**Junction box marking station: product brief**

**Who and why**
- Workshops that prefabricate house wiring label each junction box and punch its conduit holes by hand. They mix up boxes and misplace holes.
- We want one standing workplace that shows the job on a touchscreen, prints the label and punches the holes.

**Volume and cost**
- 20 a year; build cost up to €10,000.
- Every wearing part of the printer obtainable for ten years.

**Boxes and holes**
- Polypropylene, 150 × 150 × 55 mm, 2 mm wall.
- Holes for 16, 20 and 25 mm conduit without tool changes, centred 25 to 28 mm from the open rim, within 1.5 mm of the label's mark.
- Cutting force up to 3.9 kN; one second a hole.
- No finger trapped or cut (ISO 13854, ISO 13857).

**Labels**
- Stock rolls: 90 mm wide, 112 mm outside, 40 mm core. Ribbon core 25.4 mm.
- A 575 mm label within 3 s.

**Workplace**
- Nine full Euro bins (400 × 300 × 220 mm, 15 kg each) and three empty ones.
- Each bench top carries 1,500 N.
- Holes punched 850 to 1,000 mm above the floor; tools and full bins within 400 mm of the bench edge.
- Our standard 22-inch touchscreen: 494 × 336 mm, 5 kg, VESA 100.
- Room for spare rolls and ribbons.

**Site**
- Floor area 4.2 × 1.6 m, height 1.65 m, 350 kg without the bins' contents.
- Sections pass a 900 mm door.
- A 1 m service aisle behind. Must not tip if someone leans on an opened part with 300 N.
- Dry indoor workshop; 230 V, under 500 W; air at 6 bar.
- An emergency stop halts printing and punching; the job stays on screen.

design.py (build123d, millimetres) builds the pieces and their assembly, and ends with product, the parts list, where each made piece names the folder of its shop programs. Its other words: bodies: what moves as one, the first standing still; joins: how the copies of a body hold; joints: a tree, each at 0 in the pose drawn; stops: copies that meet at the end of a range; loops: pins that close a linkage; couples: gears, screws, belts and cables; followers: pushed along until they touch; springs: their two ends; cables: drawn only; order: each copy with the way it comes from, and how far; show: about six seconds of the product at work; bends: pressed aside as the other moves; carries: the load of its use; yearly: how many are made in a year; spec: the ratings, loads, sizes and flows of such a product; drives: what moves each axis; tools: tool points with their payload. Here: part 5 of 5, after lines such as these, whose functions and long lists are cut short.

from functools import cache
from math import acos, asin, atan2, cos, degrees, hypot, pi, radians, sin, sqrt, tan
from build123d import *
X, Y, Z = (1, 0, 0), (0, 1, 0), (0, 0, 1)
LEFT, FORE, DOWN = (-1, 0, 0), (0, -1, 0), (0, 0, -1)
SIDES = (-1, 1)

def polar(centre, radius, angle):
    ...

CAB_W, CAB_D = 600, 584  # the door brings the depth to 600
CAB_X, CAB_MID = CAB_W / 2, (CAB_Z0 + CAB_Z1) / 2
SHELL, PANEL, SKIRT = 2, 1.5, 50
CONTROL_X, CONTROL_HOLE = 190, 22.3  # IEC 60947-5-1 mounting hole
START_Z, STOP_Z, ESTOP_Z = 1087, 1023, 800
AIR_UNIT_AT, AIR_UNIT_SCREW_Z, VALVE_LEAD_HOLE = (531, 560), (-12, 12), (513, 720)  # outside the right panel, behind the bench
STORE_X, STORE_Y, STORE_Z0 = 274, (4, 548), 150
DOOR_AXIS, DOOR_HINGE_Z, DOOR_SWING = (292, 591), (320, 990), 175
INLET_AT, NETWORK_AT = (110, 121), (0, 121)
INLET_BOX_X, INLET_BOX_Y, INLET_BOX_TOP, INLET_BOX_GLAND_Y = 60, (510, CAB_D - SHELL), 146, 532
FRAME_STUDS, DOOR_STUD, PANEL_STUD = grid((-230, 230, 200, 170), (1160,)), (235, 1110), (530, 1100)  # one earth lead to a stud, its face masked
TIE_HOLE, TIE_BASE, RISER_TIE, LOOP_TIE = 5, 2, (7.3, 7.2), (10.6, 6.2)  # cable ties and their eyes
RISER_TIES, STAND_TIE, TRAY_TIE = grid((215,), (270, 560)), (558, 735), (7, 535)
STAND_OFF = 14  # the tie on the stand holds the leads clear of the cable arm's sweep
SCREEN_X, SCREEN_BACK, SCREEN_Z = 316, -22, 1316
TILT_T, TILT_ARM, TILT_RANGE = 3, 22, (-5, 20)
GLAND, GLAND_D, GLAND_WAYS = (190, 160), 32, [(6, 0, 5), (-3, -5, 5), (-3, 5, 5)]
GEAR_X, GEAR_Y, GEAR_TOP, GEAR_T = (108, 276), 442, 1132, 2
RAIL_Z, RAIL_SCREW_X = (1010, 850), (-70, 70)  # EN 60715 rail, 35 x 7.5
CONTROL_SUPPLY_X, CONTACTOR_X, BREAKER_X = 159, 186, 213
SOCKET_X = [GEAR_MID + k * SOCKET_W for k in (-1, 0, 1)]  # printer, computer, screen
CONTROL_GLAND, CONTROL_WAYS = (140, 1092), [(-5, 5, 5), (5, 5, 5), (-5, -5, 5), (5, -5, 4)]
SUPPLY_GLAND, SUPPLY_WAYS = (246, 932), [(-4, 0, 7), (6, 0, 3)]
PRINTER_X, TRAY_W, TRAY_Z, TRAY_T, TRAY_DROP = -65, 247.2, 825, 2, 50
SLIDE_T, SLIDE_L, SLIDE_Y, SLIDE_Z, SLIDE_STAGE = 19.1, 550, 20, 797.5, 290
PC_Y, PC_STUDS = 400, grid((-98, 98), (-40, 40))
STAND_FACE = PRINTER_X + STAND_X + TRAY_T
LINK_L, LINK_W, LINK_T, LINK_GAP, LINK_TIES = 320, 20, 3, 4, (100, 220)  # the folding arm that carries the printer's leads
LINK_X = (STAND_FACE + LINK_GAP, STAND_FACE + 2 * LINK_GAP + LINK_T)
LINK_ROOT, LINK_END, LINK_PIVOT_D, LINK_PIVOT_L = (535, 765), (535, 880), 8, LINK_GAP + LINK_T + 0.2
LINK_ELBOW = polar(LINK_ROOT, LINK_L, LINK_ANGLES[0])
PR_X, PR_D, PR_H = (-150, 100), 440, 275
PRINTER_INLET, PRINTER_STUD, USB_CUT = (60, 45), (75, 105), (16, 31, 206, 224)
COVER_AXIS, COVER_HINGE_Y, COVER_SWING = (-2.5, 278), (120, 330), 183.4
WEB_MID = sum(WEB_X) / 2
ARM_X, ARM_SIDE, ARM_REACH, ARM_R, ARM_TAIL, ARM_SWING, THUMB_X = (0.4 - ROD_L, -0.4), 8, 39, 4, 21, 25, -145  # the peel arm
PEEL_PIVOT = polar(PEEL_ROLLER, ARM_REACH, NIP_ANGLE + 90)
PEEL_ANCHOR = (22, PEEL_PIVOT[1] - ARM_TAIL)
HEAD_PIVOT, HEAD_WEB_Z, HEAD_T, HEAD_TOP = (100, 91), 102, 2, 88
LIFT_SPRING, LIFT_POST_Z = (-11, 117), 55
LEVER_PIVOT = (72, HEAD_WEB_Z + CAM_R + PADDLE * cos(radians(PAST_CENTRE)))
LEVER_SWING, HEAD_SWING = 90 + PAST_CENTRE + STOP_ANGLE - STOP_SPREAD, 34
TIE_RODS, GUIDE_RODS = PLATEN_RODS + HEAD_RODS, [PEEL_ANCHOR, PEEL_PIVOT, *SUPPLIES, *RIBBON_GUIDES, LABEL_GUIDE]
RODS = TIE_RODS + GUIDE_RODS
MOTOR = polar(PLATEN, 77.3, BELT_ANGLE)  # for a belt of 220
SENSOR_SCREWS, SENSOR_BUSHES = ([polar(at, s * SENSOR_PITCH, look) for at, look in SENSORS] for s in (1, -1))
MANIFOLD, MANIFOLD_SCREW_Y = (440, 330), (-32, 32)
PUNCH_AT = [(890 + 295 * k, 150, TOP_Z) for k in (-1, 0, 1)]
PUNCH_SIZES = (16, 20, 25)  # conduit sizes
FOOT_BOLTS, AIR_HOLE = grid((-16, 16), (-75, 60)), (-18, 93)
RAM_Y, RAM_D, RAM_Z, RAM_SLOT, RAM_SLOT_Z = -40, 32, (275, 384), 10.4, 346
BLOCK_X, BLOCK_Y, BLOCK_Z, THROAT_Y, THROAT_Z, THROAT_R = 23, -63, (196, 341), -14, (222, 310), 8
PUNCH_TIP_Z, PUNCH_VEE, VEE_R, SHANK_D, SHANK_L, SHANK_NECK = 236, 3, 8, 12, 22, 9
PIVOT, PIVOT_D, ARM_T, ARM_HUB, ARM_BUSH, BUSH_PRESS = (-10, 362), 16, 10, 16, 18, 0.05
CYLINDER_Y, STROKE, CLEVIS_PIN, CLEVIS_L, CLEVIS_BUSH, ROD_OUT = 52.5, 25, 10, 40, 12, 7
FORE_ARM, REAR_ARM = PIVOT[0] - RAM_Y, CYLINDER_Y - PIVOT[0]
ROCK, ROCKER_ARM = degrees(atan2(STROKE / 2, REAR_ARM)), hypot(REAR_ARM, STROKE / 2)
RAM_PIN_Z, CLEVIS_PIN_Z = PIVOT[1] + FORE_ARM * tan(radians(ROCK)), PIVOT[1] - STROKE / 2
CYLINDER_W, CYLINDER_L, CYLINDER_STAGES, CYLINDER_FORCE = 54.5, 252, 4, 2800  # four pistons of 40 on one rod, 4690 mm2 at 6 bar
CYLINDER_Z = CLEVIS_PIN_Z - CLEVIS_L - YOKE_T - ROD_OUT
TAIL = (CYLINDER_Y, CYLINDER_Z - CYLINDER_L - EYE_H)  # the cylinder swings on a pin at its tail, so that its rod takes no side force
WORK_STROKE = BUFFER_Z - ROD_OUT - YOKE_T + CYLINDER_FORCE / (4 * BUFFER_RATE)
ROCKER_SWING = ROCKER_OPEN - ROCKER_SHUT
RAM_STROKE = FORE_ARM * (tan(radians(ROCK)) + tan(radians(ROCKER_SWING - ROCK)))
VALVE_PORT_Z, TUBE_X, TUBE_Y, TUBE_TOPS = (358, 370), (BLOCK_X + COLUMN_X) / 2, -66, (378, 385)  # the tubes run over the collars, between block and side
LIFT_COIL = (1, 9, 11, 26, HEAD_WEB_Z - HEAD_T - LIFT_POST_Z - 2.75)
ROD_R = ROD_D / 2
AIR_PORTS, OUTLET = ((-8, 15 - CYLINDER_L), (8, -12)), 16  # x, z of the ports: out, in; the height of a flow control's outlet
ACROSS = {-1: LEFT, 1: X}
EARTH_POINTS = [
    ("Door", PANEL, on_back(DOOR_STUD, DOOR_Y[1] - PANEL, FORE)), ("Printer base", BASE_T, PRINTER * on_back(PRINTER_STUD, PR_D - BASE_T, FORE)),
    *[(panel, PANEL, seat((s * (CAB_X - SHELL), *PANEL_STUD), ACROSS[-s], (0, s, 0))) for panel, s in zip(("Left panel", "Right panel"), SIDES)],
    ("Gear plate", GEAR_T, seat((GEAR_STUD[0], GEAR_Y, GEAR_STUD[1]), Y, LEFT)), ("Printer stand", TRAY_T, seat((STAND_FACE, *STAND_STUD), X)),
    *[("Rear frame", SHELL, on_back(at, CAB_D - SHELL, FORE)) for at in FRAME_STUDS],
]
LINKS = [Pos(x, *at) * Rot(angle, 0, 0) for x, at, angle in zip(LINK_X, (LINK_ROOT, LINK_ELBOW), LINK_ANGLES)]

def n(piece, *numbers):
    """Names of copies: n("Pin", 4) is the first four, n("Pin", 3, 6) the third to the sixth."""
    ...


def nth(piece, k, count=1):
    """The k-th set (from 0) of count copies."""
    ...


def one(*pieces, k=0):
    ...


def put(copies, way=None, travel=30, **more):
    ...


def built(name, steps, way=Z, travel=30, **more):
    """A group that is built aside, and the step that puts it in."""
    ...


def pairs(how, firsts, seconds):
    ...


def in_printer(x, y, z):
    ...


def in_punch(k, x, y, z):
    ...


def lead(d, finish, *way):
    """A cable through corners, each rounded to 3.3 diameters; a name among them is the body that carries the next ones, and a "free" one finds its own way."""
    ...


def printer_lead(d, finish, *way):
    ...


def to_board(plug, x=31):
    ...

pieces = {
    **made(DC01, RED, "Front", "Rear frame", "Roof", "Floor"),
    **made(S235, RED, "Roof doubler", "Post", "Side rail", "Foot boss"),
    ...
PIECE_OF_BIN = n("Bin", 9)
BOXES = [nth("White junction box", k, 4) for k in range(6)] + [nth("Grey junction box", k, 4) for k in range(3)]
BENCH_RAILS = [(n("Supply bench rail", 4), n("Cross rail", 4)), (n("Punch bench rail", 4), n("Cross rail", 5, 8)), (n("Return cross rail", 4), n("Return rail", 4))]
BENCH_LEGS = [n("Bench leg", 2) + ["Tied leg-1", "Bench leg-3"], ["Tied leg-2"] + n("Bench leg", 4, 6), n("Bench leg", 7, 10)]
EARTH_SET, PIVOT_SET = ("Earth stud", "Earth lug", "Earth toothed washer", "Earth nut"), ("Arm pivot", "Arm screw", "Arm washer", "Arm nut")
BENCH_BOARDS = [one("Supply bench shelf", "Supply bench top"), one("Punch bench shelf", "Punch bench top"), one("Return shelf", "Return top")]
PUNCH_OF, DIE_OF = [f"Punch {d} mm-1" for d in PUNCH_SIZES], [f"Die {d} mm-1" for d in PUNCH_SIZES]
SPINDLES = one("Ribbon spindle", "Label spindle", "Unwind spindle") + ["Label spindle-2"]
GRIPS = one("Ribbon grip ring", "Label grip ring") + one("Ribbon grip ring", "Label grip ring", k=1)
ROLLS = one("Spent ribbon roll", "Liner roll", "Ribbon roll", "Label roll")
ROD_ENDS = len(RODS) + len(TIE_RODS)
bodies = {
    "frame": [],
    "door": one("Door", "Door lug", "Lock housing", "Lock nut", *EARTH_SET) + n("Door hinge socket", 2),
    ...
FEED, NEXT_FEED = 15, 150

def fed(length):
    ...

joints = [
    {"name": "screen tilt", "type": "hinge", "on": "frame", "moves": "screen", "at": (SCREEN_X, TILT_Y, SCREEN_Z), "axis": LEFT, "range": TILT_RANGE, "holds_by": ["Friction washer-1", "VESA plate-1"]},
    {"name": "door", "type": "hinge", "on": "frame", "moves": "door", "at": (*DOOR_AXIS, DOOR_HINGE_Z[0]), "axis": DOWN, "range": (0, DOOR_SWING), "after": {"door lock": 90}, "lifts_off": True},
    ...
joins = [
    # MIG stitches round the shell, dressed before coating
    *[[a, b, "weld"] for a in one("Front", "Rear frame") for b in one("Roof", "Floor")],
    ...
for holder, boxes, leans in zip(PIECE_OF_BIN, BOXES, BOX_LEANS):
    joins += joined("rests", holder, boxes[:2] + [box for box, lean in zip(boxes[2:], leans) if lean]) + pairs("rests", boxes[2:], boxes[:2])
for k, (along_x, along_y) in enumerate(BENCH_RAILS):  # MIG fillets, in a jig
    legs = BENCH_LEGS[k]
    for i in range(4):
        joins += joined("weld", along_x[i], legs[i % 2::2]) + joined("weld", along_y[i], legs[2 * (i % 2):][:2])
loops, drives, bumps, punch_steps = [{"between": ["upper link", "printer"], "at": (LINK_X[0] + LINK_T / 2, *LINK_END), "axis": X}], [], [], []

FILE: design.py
for k, size in enumerate(PUNCH_SIZES):
    barrel_body, piston_body, rocker_body, block_body, ram_body = (f"{link} {size}" for link in ("cylinder", "piston", "rocker", "ram block", "ram"))
    face, foot, tool_block, ram, rocker, ram_block, eye, yoke = one("Column face", "Column foot", "Tool block", "Ram", "Rocker", "Slide block", "Cylinder eye", "Rod yoke", k=k)
    sides, bars, pins = nth("Column side", k, 2), nth("Cover bar", k, 2), nth("Pivot pin", k, 2)
    collars, collar_screws, buffer_screws, buffer_washers, buffers = (nth(piece, k, 4) for piece in ("Pivot collar", "Collar set screw", "Buffer screw", "Buffer washer", "Buffer"))
    bodies[barrel_body] = one("Air cylinder", "Cylinder eye", "Eye bush", k=k) + nth("Cylinder screw", k, 4) + nth("Flow control", k, 2) + buffer_screws + buffer_washers + buffers
    bodies[piston_body] = one("Piston rod", "Rod yoke", "Clevis", "Clevis pin", "Clevis clip", k=k)
    bodies[rocker_body] = one("Rocker", "Rocker bush", "Clevis bush", k=k)
    bodies[block_body] = [ram_block]
    bodies[ram_body] = one("Ram", "Ram pin", "Punch set screw", k=k) + [PUNCH_OF[k]]
    joints += [
        {"name": barrel_body, "type": "hinge", "on": "frame", "moves": barrel_body, "at": in_punch(k, 0, *TAIL), "axis": X},
        {"name": f"punch {size}", "type": "slide", "on": barrel_body, "moves": piston_body, "at": in_punch(k, 0, CYLINDER_Y, CYLINDER_Z), "axis": Z, "range": (0, WORK_STROKE)},
        {"name": rocker_body, "type": "hinge", "on": "frame", "moves": rocker_body, "at": in_punch(k, 0, *PIVOT), "axis": X, "range": (0, ROCKER_SWING)},
        {"name": ram_body, "type": "slide", "on": "frame", "moves": ram_body, "at": in_punch(k, 0, RAM_Y, BLOCK_Z[1]), "axis": DOWN, "range": (0, RAM_STROKE)},
        {"name": block_body, "type": "slide", "on": rocker_body, "moves": block_body, "at": in_punch(k, 0, RAM_Y, RAM_PIN_Z), "axis": (0, *polar((0, 0), 1, -ROCK)), "range": (0, FORE_ARM / cos(radians(ROCK)) - FORE_ARM)},
    ]
    loops += [{"between": [block_body, ram_body], "at": in_punch(k, 0, RAM_Y, RAM_PIN_Z), "axis": X}, {"between": [rocker_body, piston_body], "at": in_punch(k, 0, CYLINDER_Y, CLEVIS_PIN_Z), "axis": X}]
    drives.append({"joint": f"punch {size}", "by": one("Air cylinder", "Piston rod", k=k), "rated": CYLINDER_FORCE, "peak": CYLINDER_FORCE, "speed": 50})  # as the flow controls are set
    bumps += [[buffer, yoke] for buffer in buffers]
    joins += [[plate, side, "weld"] for plate in (face, foot, *bars) for side in sides] + [[face, foot, "weld"]]  # TIG stitches, clear of the collars on the tail pin
    joins += pairs("press", one("Rocker bush", "Clevis bush", "Eye bush", k=k) + buffers, [rocker, rocker, eye] + buffer_screws)
    joins += pairs("glue", one("Ram bush", "Block dowel", "Ram pin", k=k), (tool_block, tool_block, ram))  # retaining compound in bored and reamed holes
    punch_steps += built(f"punch {size}", [
        put([sides[0]]), put([foot], X), put([face], X), put(bars, X), put([sides[1]], X),
        *built(f"tooling {size}", [put([tool_block]), put(one("Ram bush", k=k), Z, 80), put(one("Block dowel", k=k), Y)], FORE, 80),
        put(nth("Block screw", k, 4), Y, 130),
        # cylinder, rocker and ram are pinned together on the bench, and lowered into the column as one
        *built(f"linkage {size}", [
            put(one("Air cylinder", "Piston rod", k=k)), put(nth("Flow control", k, 2), Y),
            *built(f"bushed eye {size}", [put([eye]), put(one("Eye bush", k=k), X)], DOWN), put(nth("Cylinder screw", k, 4), DOWN), put([yoke], Z), put(one("Clevis", k=k), Z),
            *[step for screw, washer, buffer in zip(buffer_screws, buffer_washers, buffers) for step in built(buffer.lower(), [put([screw]), put([washer], DOWN, 70), put([buffer], DOWN, 70)], Z, 80)],
            *built(f"ram and rocker {size}", [
                put([ram]), *built(f"bushed rocker {size}", [put([rocker]), put(one("Rocker bush", "Clevis bush", k=k), X), put([ram_block], X)], Z, 50), put(one("Ram pin", k=k), X, 40)], Z, 100),
            put(one("Clevis pin", k=k), LEFT, 40), put(one("Clevis clip", k=k), Z)], Z, 390),
        put(collars[:2], path=[(0, 10, 0), (0, 0, 50)]), put(collars[2:], Y, 80), put(pins, X, 80), put(collar_screws[:2], Z), put(collar_screws[2:], Y, 60),
        put(one("Start valve", "Valve button", k=k), FORE, 60), put(nth("Valve screw", k, 2), FORE, 60),
        put(one("Column cover", k=k), Y, 180), put(nth("Column cover screw", k, 2), Y),
        put(one("Head cap", k=k), FORE, 70), put(one("Valve bezel", k=k), FORE), put(nth("Head cap screw", k, 2)[:1], LEFT), put(nth("Head cap screw", k, 2)[1:], X),
        # the tools go in last, as they are changed: the punch from below, through the slug hole and the die
        put([DIE_OF[k]], path=[(0, 0, 10), (0, -90, 0)]), put(one("Die set screw", k=k), FORE), put([f"Stripper {size} mm-1"], X, 70), put(nth("Stripper screw", k, 2), FORE, 90),
        put([PUNCH_OF[k]], path=[(0, 0, -110), (0, -90, 0)]), put(one("Punch set screw", k=k), FORE, 60),
        put(one("Slug chute", k=k), FORE, 90), put(nth("Chute screw", k, 2), path=[(0, 0, -50), (0, -110, 0)])])


def bench_steps(k, ends, more=()):
    (along_x, along_y), (shelf_board, top_board), turned = BENCH_RAILS[k], BENCH_BOARDS[k], k == 2
    screws = nth("Bench screw", k, 16)
    return built(f"bench {k + 1}", [
        put(BENCH_LEGS[k][:2]), put(along_y[0::2], LEFT, 50), put(along_x, X), *built(f"bench end {k + 1}", [put(BENCH_LEGS[k][2:]), put(along_y[1::2], X, 50)], X),
        put(nth("Tube plug", k, 4), DOWN), put([shelf_board], X if turned else FORE, 600), put(ends[:1], FORE if turned else LEFT, 50), put(ends[1:], Y if turned else X, 50), put([top_board], Z),
        put(screws[:8], DOWN, 60), put(screws[8:12], path=[(0, 0, -60), (0, -1000, 0)]), put(screws[12:], path=[(0, 0, -60), (-1400, 0, 0)]), *more], (LEFT, X, FORE)[k], 1200 if turned else 600)


def bin_steps(k):
    return built(f"full bin {k + 1}", [put([PIECE_OF_BIN[k]]), put(BOXES[k][:2], Z, 230), put(BOXES[k][2:], Z, 90)], FORE, 400)


def bearing(k):
    return one("Bearing outer ring", "Bearing inner ring", k=k)


def winder_steps(k):
    return [
        *built(f"housing {k + 1}", [put(one("Bearing housing", k=k)), put(bearing(2 + 2 * k), LEFT), put(bearing(3 + 2 * k), X)], X), put(nth("Housing screw", k, 3), X),
        *built(f"winder {k + 1}", [put(one("Winder shaft", k=k)), put([SPINDLES[k]], LEFT, 120), put(one("Spindle pin", k=k), Y), put(one("Spindle shim", k=k), X, 80)], LEFT, 80),
        put(one("Clutch disc", k=k), X, 50), put(one("Clutch set screw", k=k), Y),
        put(one("Felt disc", k=k), X, 45), *built(f"clutch pulley {k + 1}", [put(one("Clutch pulley", k=k)), put(one("Clutch bush", k=k), X)], X, 45),
        *[put(one(piece, k=k), X, 45) for piece in ("Thrust washer", "Clutch spring", "Clutch washer", "Clutch nut")]]


def freewheel_steps(k):
    return [put(one("Freewheel pulley", k=k)), put(one("Freewheel outer ring", "Freewheel inner ring", k=k), X)]


def tray_steps(k, tray):
    nuts = [nth("Store nut", level, 2) for level in (k, k + 3, k + 6)]
    return built(f"store tray {k + 1}", [put([tray]), put(nuts[0], X), put(nuts[1], LEFT), put(nuts[2], FORE)], Y, 620)


def earth_steps(k, way):
    """The stud comes from behind its sheet, the rest from the way it points."""
    return [put(one(piece, k=k), tuple(-v for v in way) if piece == "Earth stud" else way) for piece in EARTH_SET]


def panel_steps(k, panel, *more):
    out = ACROSS[SIDES[k]]
    return [*built(panel.lower(), [put(one(panel)), *earth_steps(2 + k, ACROSS[-SIDES[k]]), *more], out), put(nth("Panel screw", k, 6), out)]


def pivot_nut_steps(k, way):
    return [put(one("Arm washer", k=k), way), put(one("Arm nut", k=k), way)]


engine_steps = [
    put(one("Centre wall")), put(n("Tie rod", len(TIE_RODS)) + n("Guide rod", len(GUIDE_RODS)), LEFT), put(n("Rod washer", len(RODS)), X), put(n("Rod screw", len(RODS)), X), put(one("Peel edge"), LEFT), put(one("Wall grommet"), X),
    put(n("Web guide", 2), LEFT, 140), put(n("Guide thumb screw", 2), Z, 10),
    put(one("Gap sensor") + n("Reflex sensor", 3), LEFT), put(n("Sensor screw", 4), X), put(n("Long standoff", 3) + n("Board standoff", 4), X), put(["Long standoff-4"], LEFT),
    *built("head", [put(one("Print head")), put(n("Head spring", 4), Z), put(one("Head bracket"), Z), put(n("Front head screw", 2) + n("Rear head screw", 2), Z)], LEFT, 140),
    put(one("Lift spring"), Y, 10),
    *built("lever", [put(one("Head lever")), put(one("Lever roller"), DOWN), put(one("Lever pin"), LEFT)], LEFT, 140, turn={"at": in_printer(WEB_MID, *LEVER_PIVOT), "axis": X, "angle": 45}),
    put(one("Head cheek"), LEFT), put(bearing(0), LEFT, 140), *built("platen roller", [put(one("Platen shaft")), put(one("Platen sleeve"), LEFT, 140)], LEFT, 190),
    *built("peeler", [put(one("Peel arm")), put(one("Peel roller"), Z), put(one("Peel axle"), X, 140)], LEFT, 140), put(one("Peel spring"), DOWN, 15),
    *built("cheek", [put(one("Platen cheek")), put(bearing(1), X)], LEFT), put(n("Rod washer", len(RODS) + 1, ROD_ENDS), LEFT), put(n("Rod screw", len(RODS) + 1, ROD_ENDS), LEFT),
    *winder_steps(0), *winder_steps(1),
    put(n("Felt disc", 3, 4), LEFT, 140), put(["Brake sleeve-1", SPINDLES[3]], LEFT, 140), put(one("Wind-back spring"), LEFT, 140), put([SPINDLES[2]], LEFT, 140),
    put(n("Thrust washer", 3, 4), LEFT), put(n("Clutch spring", 3, 4), LEFT), put(n("Spindle washer", 3), LEFT), put(n("Spindle screw", 3), LEFT),
    put(one("Platen spacer"), X, 50), put(one("Platen pulley"), X, 50), put(one("Freewheel spacer"), X), *built("drive freewheel", freewheel_steps(0), X),
    put(one("Platen washer"), X), put(one("Platen screw"), X), put(one("Pulley set screw"), Z, 220),
    *built("motor", [put(one("Stepper motor", "Stepper rotor")), put(one("Motor plate"), LEFT), put(n("Motor screw", 4), LEFT), put(one("Motor pulley"), LEFT), put(["Pulley set screw-2"], Y)], X),
    *built("idler", [*freewheel_steps(1), put(one("Idler bolt"), X, 60), put(one("Idler spacer"), LEFT, 50)], X), put(one("Idler washer"), LEFT), put(one("Idler nut"), LEFT),
    put(one("Motor belt", "Winder belt"), in_place="wound"), put(n("Motor plate screw", 3), X),
    put(one("Power supply", "Controller board"), X), put(n("Power supply screw", 2), LEFT), put(n("Board screw", 4), X),
]
printer_steps = [
    put(one("Printer base")), put(n("Printer foot nut", 4), Z), put(n("Lip nut", 2), LEFT), put(n("Inlet nut", 3, 4), FORE), put(["Mains inlet-2"], Y, 40), put(n("Inlet screw", 3, 4), Y),
    *earth_steps(1, FORE),
    *built("print engine", engine_steps, Z, 300), put(n("Printer toothed washer", 3), DOWN), put(n("Wall screw", 3), DOWN), put(n("Printer toothed washer", 4, 5), Y), put(n("Wall screw", 4, 5), Y),
    *built("fascia", [put(one("Printer fascia")), put(one("Tear bar"), Y), put(n("Tear bar screw", 2), Y)], FORE), put(n("Fascia screw", 2), DOWN), put(["Fascia screw-3"], LEFT),
    put(GRIPS, LEFT, 70), put(ROLLS, LEFT, 130), put(one("Label web"), in_place="threaded"), put(one("Ribbon"), in_place="threaded"),
    *built("covers", [put(one("Electronics cover", "Media cover")), put(one("Fixed hinge leaf", "Moving hinge leaf"), Z), put(one("Fixed hinge leaf", "Moving hinge leaf", k=1), Z)], Z, 290),
    put(n("Printer toothed washer", 6, 8), Z), put(n("Printer cover screw", 3), Z), put(n("Printer toothed washer", 9, 10), X), put(n("Lip screw", 2), X),
    put(n("Printer foot", 4), DOWN), *built("tray", [put(one("Printer tray")), put(one("Arm bracket"), Z)], DOWN, 80), put(n("Foot toothed washer", 4), DOWN), put(n("Printer foot screw", 4), DOWN), put(one("Loop tie"), Z),
    *[step for k, s in enumerate(SIDES) for step in (put(one("Slide outer member", "Slide middle member", "Slide inner member", k=k), ACROSS[s]), put(nth("Tray screw", k, 3), ACROSS[-s]))],
    *built("stand", [put(one("Printer stand")), put(n("Deck nut", 4), Z), put(n("Computer stud", 4), DOWN), put(one("Computer"), Z, 130), put(n("Computer nut", 4), Z, 130),
                     *earth_steps(5, X), put(one("Arm screw"), LEFT), put(one("Arm pivot"), X)], DOWN, 60),
    put(n("Stand screw", 3), LEFT), put(n("Stand screw", 4, 6), X), put(one("Stand-off tie"), X),
    *built("cable arm", [
        put(one("Arm link")), put(["Arm screw-2"], LEFT), put(["Arm pivot-2"], X), put(["Arm link-2"], X), *pivot_nut_steps(1, X), put(["Arm screw-3"], X), put(["Arm pivot-3"], LEFT), put(n("Arm tie", 4), X)], X),
    *pivot_nut_steps(0, X), *pivot_nut_steps(2, LEFT),
]
gear_steps = [
    put(one("Gear plate")), put(n("Deck nut", 5, 8), Z), put(n("Gear plate nut", 8), FORE), *earth_steps(4, Y), put(n("DIN rail", 2), Y), put(n("DIN rail screw", 4), Y),
    put(one("Control gland", "Supply gland"), FORE), put(n("Gland nut", 2, 3), Y),
    *[put(copies, X, 180) for copies in (one("Control terminals", "Mains socket"), ["Control supply-1", "Mains socket-2"], ["Contactor-1", "Mains socket-3"], one("Breaker"), one("Mains terminals"))],
    put(n("Cover standoff", 4), Y),
]
cabinet_steps = [
    put(one("Floor")), put(n("Foot boss", 4), Z, 60), put(one("Front"), FORE), put(n("Post", 2), Y), put(n("Side rail", 2), LEFT), put(n("Side rail", 3, 4), X),
    *built("rear wall", [put(one("Rear frame")), put(n("Post", 3, 4), FORE), put(n("Door hinge pin", 2), Y), put(n("Earth stud", 7, 10), Y), put(n("Inlet nut", 2), FORE)], Y),
    *built("roof", [put(one("Roof")), put(one("Roof doubler"), DOWN, 60)], Z, 60), put(n("Rivet nut", 6) + n("Bench rivet nut", 2), LEFT), put(n("Rivet nut", 7, 12) + n("Bench rivet nut", 3, 4), X),
    *[step for k in range(4) for step in built(f"foot {k + 1}", [put(one("Levelling foot", "Foot pad", k=k)), put(one("Foot lock nut", k=k), Z, 60)], DOWN, 50)],
    put(one("Mains inlet", "Network socket"), Y, 40), put(n("Inlet screw", 2), Y), put(["Panel nut-4"], FORE),
    *built("inlet box", [put(one("Inlet box")), put(n("Inlet box nut", 2), FORE), put(one("Inlet gland"), X), put(one("Inlet gland nut"), LEFT)], None, path=[(0, -35, 0), (0, 0, 100), (0, 200, 0)]),
    put(n("Inlet box washer", 2), Y), put(n("Inlet box screw", 2), Y),
    put(n("Store wall", 2), Y, 620), *[step for k, tray in enumerate(n("Store shelf", 2) + one("Deck")) for step in tray_steps(k, tray)], put(n("Store shim", 8), Z),
    put(n("Store screw", 6), LEFT), put(n("Store screw", 7, 12), X),
    put(one("Button bezel", "Start button"), FORE), put(["Button bezel-2", "Stop button-1"], FORE), put(one("Emergency stop disc"), FORE), put(one("Emergency stop button"), FORE),
    put(n("Panel nut", 3), Y), put(n("Contact block", 3), Y), put(n("Earth lug", 7, 10), FORE), put(n("Earth toothed washer", 7, 10), FORE), put(n("Earth nut", 7, 10), path=[(0, -20, 0), (0, 0, -60), (0, 60, 0)]),
    put(one("Cable gland"), Z), put(one("Gland nut"), path=[(0, 0, -120), (0, 500, 0)]),
    *built("switchgear", gear_steps, Y, 300), *built("printer on its stand", printer_steps, Y, 620), put(n("Deck screw", 8), path=[(0, 0, -60), (0, 560, 0)]),
    put(one("Switchgear cover"), Y, 160), put(n("Switchgear cover screw", 4), Y, 160),
    put(one("Store back"), Y, 60), put(n("Store back screw", 6) + n("Riser tie", 2), Y, 50), put(one("Label"), in_place="threaded"),
    *built("bracket", [put(one("Screen bracket")), put(one("Tilt fork"), FORE)]), put(n("Bracket screw", 4), Z),
    *built("screen", [put(one("Touchscreen", "Touchscreen glass")), put(one("VESA plate"), Y), put(n("VESA screw", 4), Y)], FORE, 60), put(n("Friction washer", 2), Z, 40),
    put(["Friction washer-3"], LEFT), put(["Friction washer-4"], X), put(["Tilt bolt-1"], LEFT), put(["Tilt bolt-2"], X), put(["Tilt nut-1"], X), put(["Tilt nut-2"], LEFT),
    *built("door", [put(one("Door")), put(n("Door hinge socket", 2), X), put(one("Door lug"), FORE), *earth_steps(0, FORE), put(one("Lock housing", "Lock barrel"), Y, 50), put(one("Lock nut"), FORE, 50)],
           None, path=[(0, 0, 26), (0, 60, 0)], turn={"at": (*DOOR_AXIS, DOOR_HINGE_Z[0]), "axis": DOWN, "angle": 90}),
    put(one("Lock cam"), FORE), put(one("Cam washer"), FORE), put(one("Cam screw"), FORE),
    *panel_steps(0, "Left panel"), *panel_steps(1, "Right panel", put(n("Air unit nut", 2), LEFT)), put(one("Panel grommet", "Air service unit"), X), put(n("Air unit screw", 2), X, 60),
]
order = [
    *built("cabinet", cabinet_steps), put(n("Bench spacer", 2), LEFT), put(n("Bench spacer", 3, 4), X),
    *bench_steps(0, n("Shelf end", 2)),
    *bench_steps(1, n("Shelf end", 3, 4), [put(one("Air manifold"), DOWN), put(n("Manifold screw", 2), DOWN, 60)]),
    *punch_steps, put(n("Column washer", 12), DOWN), put(n("Column spring washer", 12), DOWN), put(n("Column bolt", 12), path=[(0, 0, -70), (0, -300, 0)]),
    put(n("Bench bolt", 2), LEFT, 80), put(n("Bench bolt", 3, 4), X, 80),
    *bench_steps(2, n("Return shelf end", 2)),
    *[step for k in range(9) for step in bin_steps(k)],
    *[put([f"Bin-{k}"], FORE, 1000) for k in (12, 11, 10)],
    put(["Spare label roll-2", "Cleaner pack-1"], path=[(-20, 0, 5), (0, -200, 0)]),
    put(n("Spare label roll", 1) + n("Harness label pack", 2) + n("Ribbon carton", 3), path=[(0, 0, 5), (0, -200, 0)]), put(["Spare label roll-3"], path=[(-170, 0, 0), (0, 0, -30), (0, -200, 0)]),
]

# Rails. 230 V, 6 A: inlet, terminals, residual-current breaker and back; from the terminals the sockets of computer and screen,
#   the control supply, and two poles of the contactor, which feed the printer's socket. All of it lies under the inlet box or the switchgear cover.
#   The mains terminals take 19 cores in 32 clamps: live and neutral ahead of the breaker, one way each; live, neutral and earth, two bridged ways each.
# Earth, never switched: inlet, earth terminals, rail and gear plate; from the terminals each socket and the frame; straps to door, panels and stand.
#   Toothed washers bond the printer's base to its centre wall, cover and tray.
# 24 V, 0.6 A: the control supply. The contactor's coil is latched by the green button and the third pole, in series with the red button
#   and both contacts of the emergency stop. The fourth pole feeds the dump valve, so a stop cuts the stepper, the head and the air.
#   The control terminals take 21 cores in 32 clamps: 24 V, 0 V, three links of the stop chain, the coil, the dump valve, and the spare cores.
# 24 V, 4.2 A: the printer's supply to the controller board; from there the stepper (two DRV8870, 1.5 A) and the head (3 A mean).
# 5 V, 0.5 A and 3.3 V, 0.1 A, on the board: head logic, four light sensors, microcontroller.
# Air, 6 bar: the shop's hose, filter-regulator, dump valve, manifold, each punch's 5/2 valve, a meter-in flow control at both ports of its cylinder.
MAINS, SIGNAL, EARTH, AIR = "black rubber", "grey plastic", "#7fb030 plastic", "#2f7fd0 plastic"
UPPER, LOWER, SOCKET_TOP, PLUG_Z, PLUG_Y, PC_BACK = RAIL_Z[0] + 43, RAIL_Z[0] - 43, RAIL_Z[1] + 43, RAIL_Z[1] - 22, GEAR_Y + 79, PC_Y + 59
RISER, SIDE_GAP = (RISER_TIES[0][0], STORE_Y[1] + PANEL + TIE_BASE + RISER_TIE[1] / 2), 291
EYE, MAINS_OFF, USB_OFF = TIE_BASE + LOOP_TIE[1] / 2, 2.2, -3.2  # the leads' places in a tie
LUG = [tuple((place * Pos(0, -15, 1.6)).position) for _, _, place in EARTH_POINTS]


def to_screen(way, low, z):
    (dx, dy, _), (x, y) = GLAND_WAYS[way], GLAND
    return (x + dx, y + dy, low), (x + dx, y + dy, 1240 + dy), (440, y + dy - 40, z), "screen", (440, SCREEN_BACK, z)


def to_terminals(gland, way, front, y):
    """From the front of the gear plate, through a gland, to the terminals."""
    x, z = gland[0] + way[0], gland[1] + way[1]
    return (x, front, z), (x, y, z), (x, y, UPPER if z > UPPER else LOWER)


def jumper(d, finish, x0, x1, y, rise):
    z = UPPER if rise > 0 else LOWER
    return lead(d, finish, (x0, y, z), (x0, y, z + rise), (x1, y, z + rise), (x1, y, z))


def to_socket(d, finish, x0, x1, y, high, low):
    return lead(d, finish, (x0, y, LOWER), (x0, y, high), (x1, y, low), (x1, y, SOCKET_TOP))


def raised(point, by):
    return *point[:2], point[2] + by

def along_arm(off, turn_y):
    """Up through the stand's tie, out along the lower link, round the elbow, back along the upper link, and through the tray's tie."""
    def on_link(k, y):
        return tuple((LINKS[k] * Pos(LINK_T + EYE, y, -off)).position)

    (y, z), x, rear, clear = LINK_ELBOW, TRAY_TIE[0] + off, STAND_TIE[0] + off, STAND_FACE + STAND_OFF + LOOP_TIE[1] / 2
    return ((clear, rear, 685), (clear, rear, 772 + off), "free", (clear, rear, 795 + 2 * off),
            "lower link", on_link(0, LINK_TIES[0] - 10), on_link(0, LINK_TIES[1] + 15), (LINK_X[1] + 3, y - 28 + off, z - 28 + off),
            "upper link", (LINK_X[1] + 5, y - 28 + off, z + 28 - off), on_link(1, LINK_TIES[0] - 15), on_link(1, LINK_TIES[1] + 15), (LINK_X[1] + 8, LINK_END[0], LINK_END[1] + 14 - off),
            "printer", (LINK_X[1] + 8, turn_y, LINK_END[1] + 14 - off), (x, turn_y, TRAY_Z + EYE), (x, TRAY_TIE[1] - 20, TRAY_Z + EYE))


cables = [
    # three cores from the inlet; two each to and from the breaker, to the control supply and to the contactor
    lead(7, MAINS, (INLET_AT[0], CAB_D - 28, INLET_AT[1]), *[(x, INLET_BOX_GLAND_Y, INLET_AT[1]) for x in (INLET_AT[0], 220)], (220, 566, 155), (*RISER, 215), (*RISER, 720),
         (SIDE_GAP, 545, 830), (SIDE_GAP, 520, SUPPLY_GLAND[1]), (SIDE_GAP, 385, SUPPLY_GLAND[1]), *to_terminals(SUPPLY_GLAND, SUPPLY_WAYS[0], 385, 475)),
    jumper(5, MAINS, 260, BREAKER_X, 486, 25), jumper(5, MAINS, BREAKER_X, 247, 487, -20), jumper(4, MAINS, 228, CONTROL_SUPPLY_X, 478, -18), jumper(5, MAINS, 236, CONTACTOR_X + 10, 470, 25),
    # the printer's socket has two cores from the contactor and its own earth; the other two have three cores each
    to_socket(5, MAINS, CONTACTOR_X + 10, SOCKET_X[0] + 12, 470, 925, 925), to_socket(3, EARTH, 262, SOCKET_X[0] - 8, 456, 904, 904),
    to_socket(6, MAINS, 229, SOCKET_X[1] - 5, 461, 942, 918), lead(6, MAINS, (255, 488, LOWER), (255, 488, SOCKET_TOP)),
    # 24 V: two cores from the supply, five to the contactor's coil and its third and fourth poles, two to the dump valve, four to each button
    jumper(4, SIGNAL, CONTROL_SUPPLY_X, 131, 456, 20), jumper(5, SIGNAL, 130, CONTACTOR_X - 10, 487, -25),
    lead(4, SIGNAL, (CAB_X + 20, VALVE_LEAD_HOLE[0], AIR_UNIT_AT[1] + 50), (CAB_X + 20, *VALVE_LEAD_HOLE), (SIDE_GAP, *VALVE_LEAD_HOLE), (SIDE_GAP, 400, VALVE_LEAD_HOLE[1]), *to_terminals(CONTROL_GLAND, CONTROL_WAYS[3], 400, 470)),
    *[lead(5, SIGNAL, (CONTROL_X, y, z), (CONTROL_X, 90, z), *to_terminals(CONTROL_GLAND, CONTROL_WAYS[way], 260, turn)) for y, z, way, turn in ((52, START_Z, 1, 484), (52, STOP_Z, 0, 484), (50, ESTOP_Z, 2, 470))],
    lead(3, EARTH, LUG[9], raised(LUG[9], -30), (170, 520, 1150), (252, 404, 1150), *to_terminals(SUPPLY_GLAND, SUPPLY_WAYS[1], 404, 466)),
    lead(3, EARTH, LUG[8], raised(LUG[8], -15), (215, 545, 1100), (215, 545, 1020), "door", (DOOR_STUD[0], 592, 1020), LUG[0]),
    *[lead(3, EARTH, LUG[6 + k], (s * 245, 550, 1145), (s * 280, PANEL_STUD[0], 1150), raised(LUG[2 + k], 15), LUG[2 + k]) for k, s in enumerate(SIDES)],
    lead(3, EARTH, LUG[4], raised(LUG[4], -14), raised(LUG[5], -14), LUG[5]),
    lead(6, MAINS, (SOCKET_X[1], PLUG_Y, PLUG_Z), (SOCKET_X[1], PLUG_Y, 770), (SOCKET_X[1], 590, 740), (-5, 590, 722), (-5, PC_BACK, 722)),
    lead(5, MAINS, (SOCKET_X[2], PLUG_Y, PLUG_Z), (SOCKET_X[2], PLUG_Y, 770), (283, PLUG_Y, 770), (283, GLAND[1], 900), *to_screen(0, 1100, 1270)),
    *[lead(5, SIGNAL, (x, PC_BACK, 722), (x, 580, z), (lane, 580, z), (lane, 330, z), *to_screen(k + 1, 760, 1285 + 15 * k)) for k, (x, z, lane) in enumerate(((-29, 710, 85), (-53, 704, 91)))],
    lead(5, SIGNAL, (NETWORK_AT[0], 565, 132), (NETWORK_AT[0], 565, 200), (-101, 578, 600), (-101, 578, 722), (-101, PC_BACK, 722)),
    # the printer's USB and its three-core mains lead, which earths it, are tied along the folding arm
    lead(6, MAINS, (SOCKET_X[0], PLUG_Y, PLUG_Z), (SOCKET_X[0], PLUG_Y, 790), (SOCKET_X[0], STAND_TIE[0] + MAINS_OFF, 740), (SOCKET_X[0], STAND_TIE[0] + MAINS_OFF, 685), *along_arm(MAINS_OFF, 576), (9, 480, 875), (9, 440, 875)),
    lead(4, SIGNAL, (-77, PC_BACK, 722), (-77, 580, 722), (-60, 580, 680), *along_arm(USB_OFF, 584), (-17, 490, 1045), (-17, 451, 1045)),
    printer_lead(4, MAINS, (60, 412, 45), (60, 392, 45), (20, 392, 45)),
    printer_lead(3, EARTH, (75, 412, 45), (75, 396, 45), (75, 396, 70), (PRINTER_STUD[0], PR_D - 3.1, 70), (PRINTER_STUD[0], PR_D - 3.1, PRINTER_STUD[1] - 15)),
    printer_lead(3, EARTH, (75, 412, 37), (75, 392, 37), (20, 392, 37)),
    printer_lead(4, "red plastic", (20, 392, 95), (50, 392, 95), *to_board("supply", 50)),
    printer_lead(4, SIGNAL, (71, MOTOR[0] + 27, MOTOR[1]), (71, 200, MOTOR[1]), *to_board("motor", 55)),
    *[printer_lead(3, SIGNAL, "head", (x, 76, 84), (x, 86, 84), (x, 88, 108), "printer", (x, 108, 124), (x, 112, z), (29, 112, z), *to_board(plug)) for x, z, plug in ((-24, 164, "head power"), (-36, 172, "head data"))],
    printer_lead(2, SIGNAL, (0, *SENSOR_BUSHES[1]), (16, *SENSOR_BUSHES[1]), (16, 28, 20), (16, 258, 20), (31, 258, 140), *to_board("label taken")),
    *[printer_lead(2, SIGNAL, (0, *SENSOR_BUSHES[k]), (x, *SENSOR_BUSHES[k]), (x, 250, high), (31 + k, 330, high), *to_board(plug, 31 + k)) for k, x, high, plug in ((0, 14, 126, "gap"), (2, 17, 196, "head open"), (3, 21, 138, "ribbon"))],
    lead(8, AIR, (CAB_X + 45.5, AIR_UNIT_AT[0] - 42, AIR_UNIT_AT[1]), (385, AIR_UNIT_AT[0] - 42, AIR_UNIT_AT[1]), (385, MANIFOLD[1], 650), (MANIFOLD[0] - 27, MANIFOLD[1], 650)),
]
for k, (x, y, _) in enumerate(PUNCH_AT):
    tube_y, (hole_x, rear), (low, high), (under, over) = MANIFOLD[1] + 18 * (k - 1), AIR_HOLE, VALVE_PORT_Z, TUBE_TOPS
    (out_x, out_z), (in_x, in_z), barrel = *((u, CYLINDER_Z + z + OUTLET) for u, z in AIR_PORTS), f"cylinder {PUNCH_SIZES[k]}"
    supply = ((hole_x, rear, 300), (-TUBE_X, rear, 335), (-TUBE_X, rear, under), (-TUBE_X, -36, under), (-TUBE_X, -56, low), (-TUBE_X, TUBE_Y, low))
    rod_in = (barrel, (in_x, rear, in_z), (in_x, rear, in_z + 10), "frame", (TUBE_X, rear - 7, 345), (TUBE_X, rear - 7, under), (TUBE_X, -36, under), (TUBE_X, -56, low), (TUBE_X, TUBE_Y, low))
    rod_out = (barrel, (out_x, rear, out_z), "frame", (out_x, rear, 340), (TUBE_X, rear, over), (TUBE_X, -40, over), (TUBE_X, -55, high), (TUBE_X, TUBE_Y, high))
    cables.append(lead(6, AIR, (MANIFOLD[0] + 27, tube_y, 650), (x + hole_x, tube_y, 648), (x + hole_x, y + rear, 640), *[in_punch(k, *at) for at in supply]))
    cables += [lead(6, AIR, *[item if isinstance(item, str) else in_punch(k, *item) for item in way]) for way in (rod_in, rod_out)]

product = {
    "name": "Junction box marking station",
    "yearly": 20,
    "pieces": pieces,
    "bodies": bodies,
    "joins": joins,
    "joints": joints,
    "loops": loops,
    "stops": [
        *[{"joint": "screen tilt", "at": a, "between": ["VESA plate-1", "Tilt fork-1"]} for a in TILT_RANGE],
        *[{"joint": "head lever", "at": a, "between": ["Head lever-1", "Tie rod-6"]} for a in (0, LEVER_SWING)],
        {"joint": "peel arm", "at": 0, "between": ["Peel roller-1", "Platen sleeve-1"]}, {"joint": "peel arm", "at": ARM_SWING, "between": ["Peel arm-1", "Guide rod-1"]},
    ],
    "couples": [
        {"follows": "rotor", "drive": "platen", "between": ["Motor pulley-1", "Platen pulley-1"], "belt": "Motor belt-1"},
        {"follows": "ribbon take-up", "drive": "platen", "between": ["Clutch pulley-1", "Freewheel pulley-1"], "belt": "Winder belt-1"},
        {"follows": "liner rewind", "drive": "platen", "between": ["Clutch pulley-2", "Freewheel pulley-1"], "belt": "Winder belt-1"},
        {"follows": "idler", "drive": "platen", "between": ["Freewheel pulley-2", "Freewheel pulley-1"], "belt": "Winder belt-1"},
        {"follows": "peel roller", "drive": "platen", "between": ["Peel roller-1", "Platen sleeve-1"], "friction": True},
    ],
    "followers": [{"joint": "head lift", "between": ["Head bracket-1", "Lever roller-1", "Head lever-1"], "toward": 1}],
    "bends": [["Ribbon-1", "Print head-1"], ["Label web-1", "Print head-1"]] + bumps,
    "springs": [
        {"copy": "Lift spring-1", "from": ["printer", in_printer(*LIFT_SPRING, HEAD_WEB_Z - HEAD_T - LIFT_COIL[4])], "to": ["head", in_printer(*LIFT_SPRING, HEAD_WEB_Z - HEAD_T)]},
        {"copy": "Peel spring-1", "from": ["printer", in_printer(WEB_MID, PEEL_ANCHOR[0] + ROD_R, PEEL_ANCHOR[1])], "to": ["peel arm", in_printer(WEB_MID, PEEL_PIVOT[0] - ARM_R, PEEL_ANCHOR[1])]},
    ],
    "drives": [{"joint": "platen", "by": ["Stepper motor-1", "Stepper rotor-1"], "rated": 0.9, "peak": 1.3, "speed": 1430, "brake": False}] + drives,
    # a punch carries nothing: the payload is the box that lies on its die
    "tools": [{"on": PUNCH_OF[k], "at": in_punch(k, 0, RAM_Y, PUNCH_TIP_Z + PUNCH_VEE), "payload_kg": 0.2} for k in range(3)],
    "cables": cables,
    "order": order,
    "carries": [{"on": [boards[1]], "newtons": 1500} for boards in BENCH_BOARDS],
    "show": [
        {"move": {"screen tilt": 15}, "seconds": 0.8},
        {"move": {"label": FEED, **fed(FEED)}, "seconds": 0.6, "steady": True},
        {"move": {"punch 16": WORK_STROKE}, "seconds": 0.5},
        {"move": {"punch 16": 0, "punch 20": WORK_STROKE}, "seconds": 0.5},
        {"move": {"punch 20": 0, "punch 25": WORK_STROKE}, "seconds": 0.5},
        {"move": {"punch 25": 0, "screen tilt": 0, "door lock": 90}, "seconds": 0.5},
        {"move": {"door": 110}, "seconds": 0.7},
        {"move": {"slide": SLIDE_STAGE, "left slide": SLIDE_STAGE, "printer tray": SLIDE_STAGE}, "seconds": 0.8},
        {"move": {"media cover": COVER_SWING}, "seconds": 0.6},
        {"move": fed(NEXT_FEED), "seconds": 0.8, "steady": True},
        {"move": {"head lever": LEVER_SWING, "peel arm": ARM_SWING}, "seconds": 0.5},
    ],
    "spec": {"grams": 276000, "size": [3905, 1365, 1484], "volts": 230, "watts": 500, "mates": [["VESA plate-1", "VESA 100"], ["Motor plate-1", "NEMA 17"]],
             "work": [{"drive": "punch 25", "by": "fluid", "out": "ram 25", "travel": RAM_STROKE, "newtons": 3900, "rated": CYLINDER_FORCE}],
             "loads": [{"on": PUNCH_OF[2], "newtons": 3900, "way": Z}]},
}
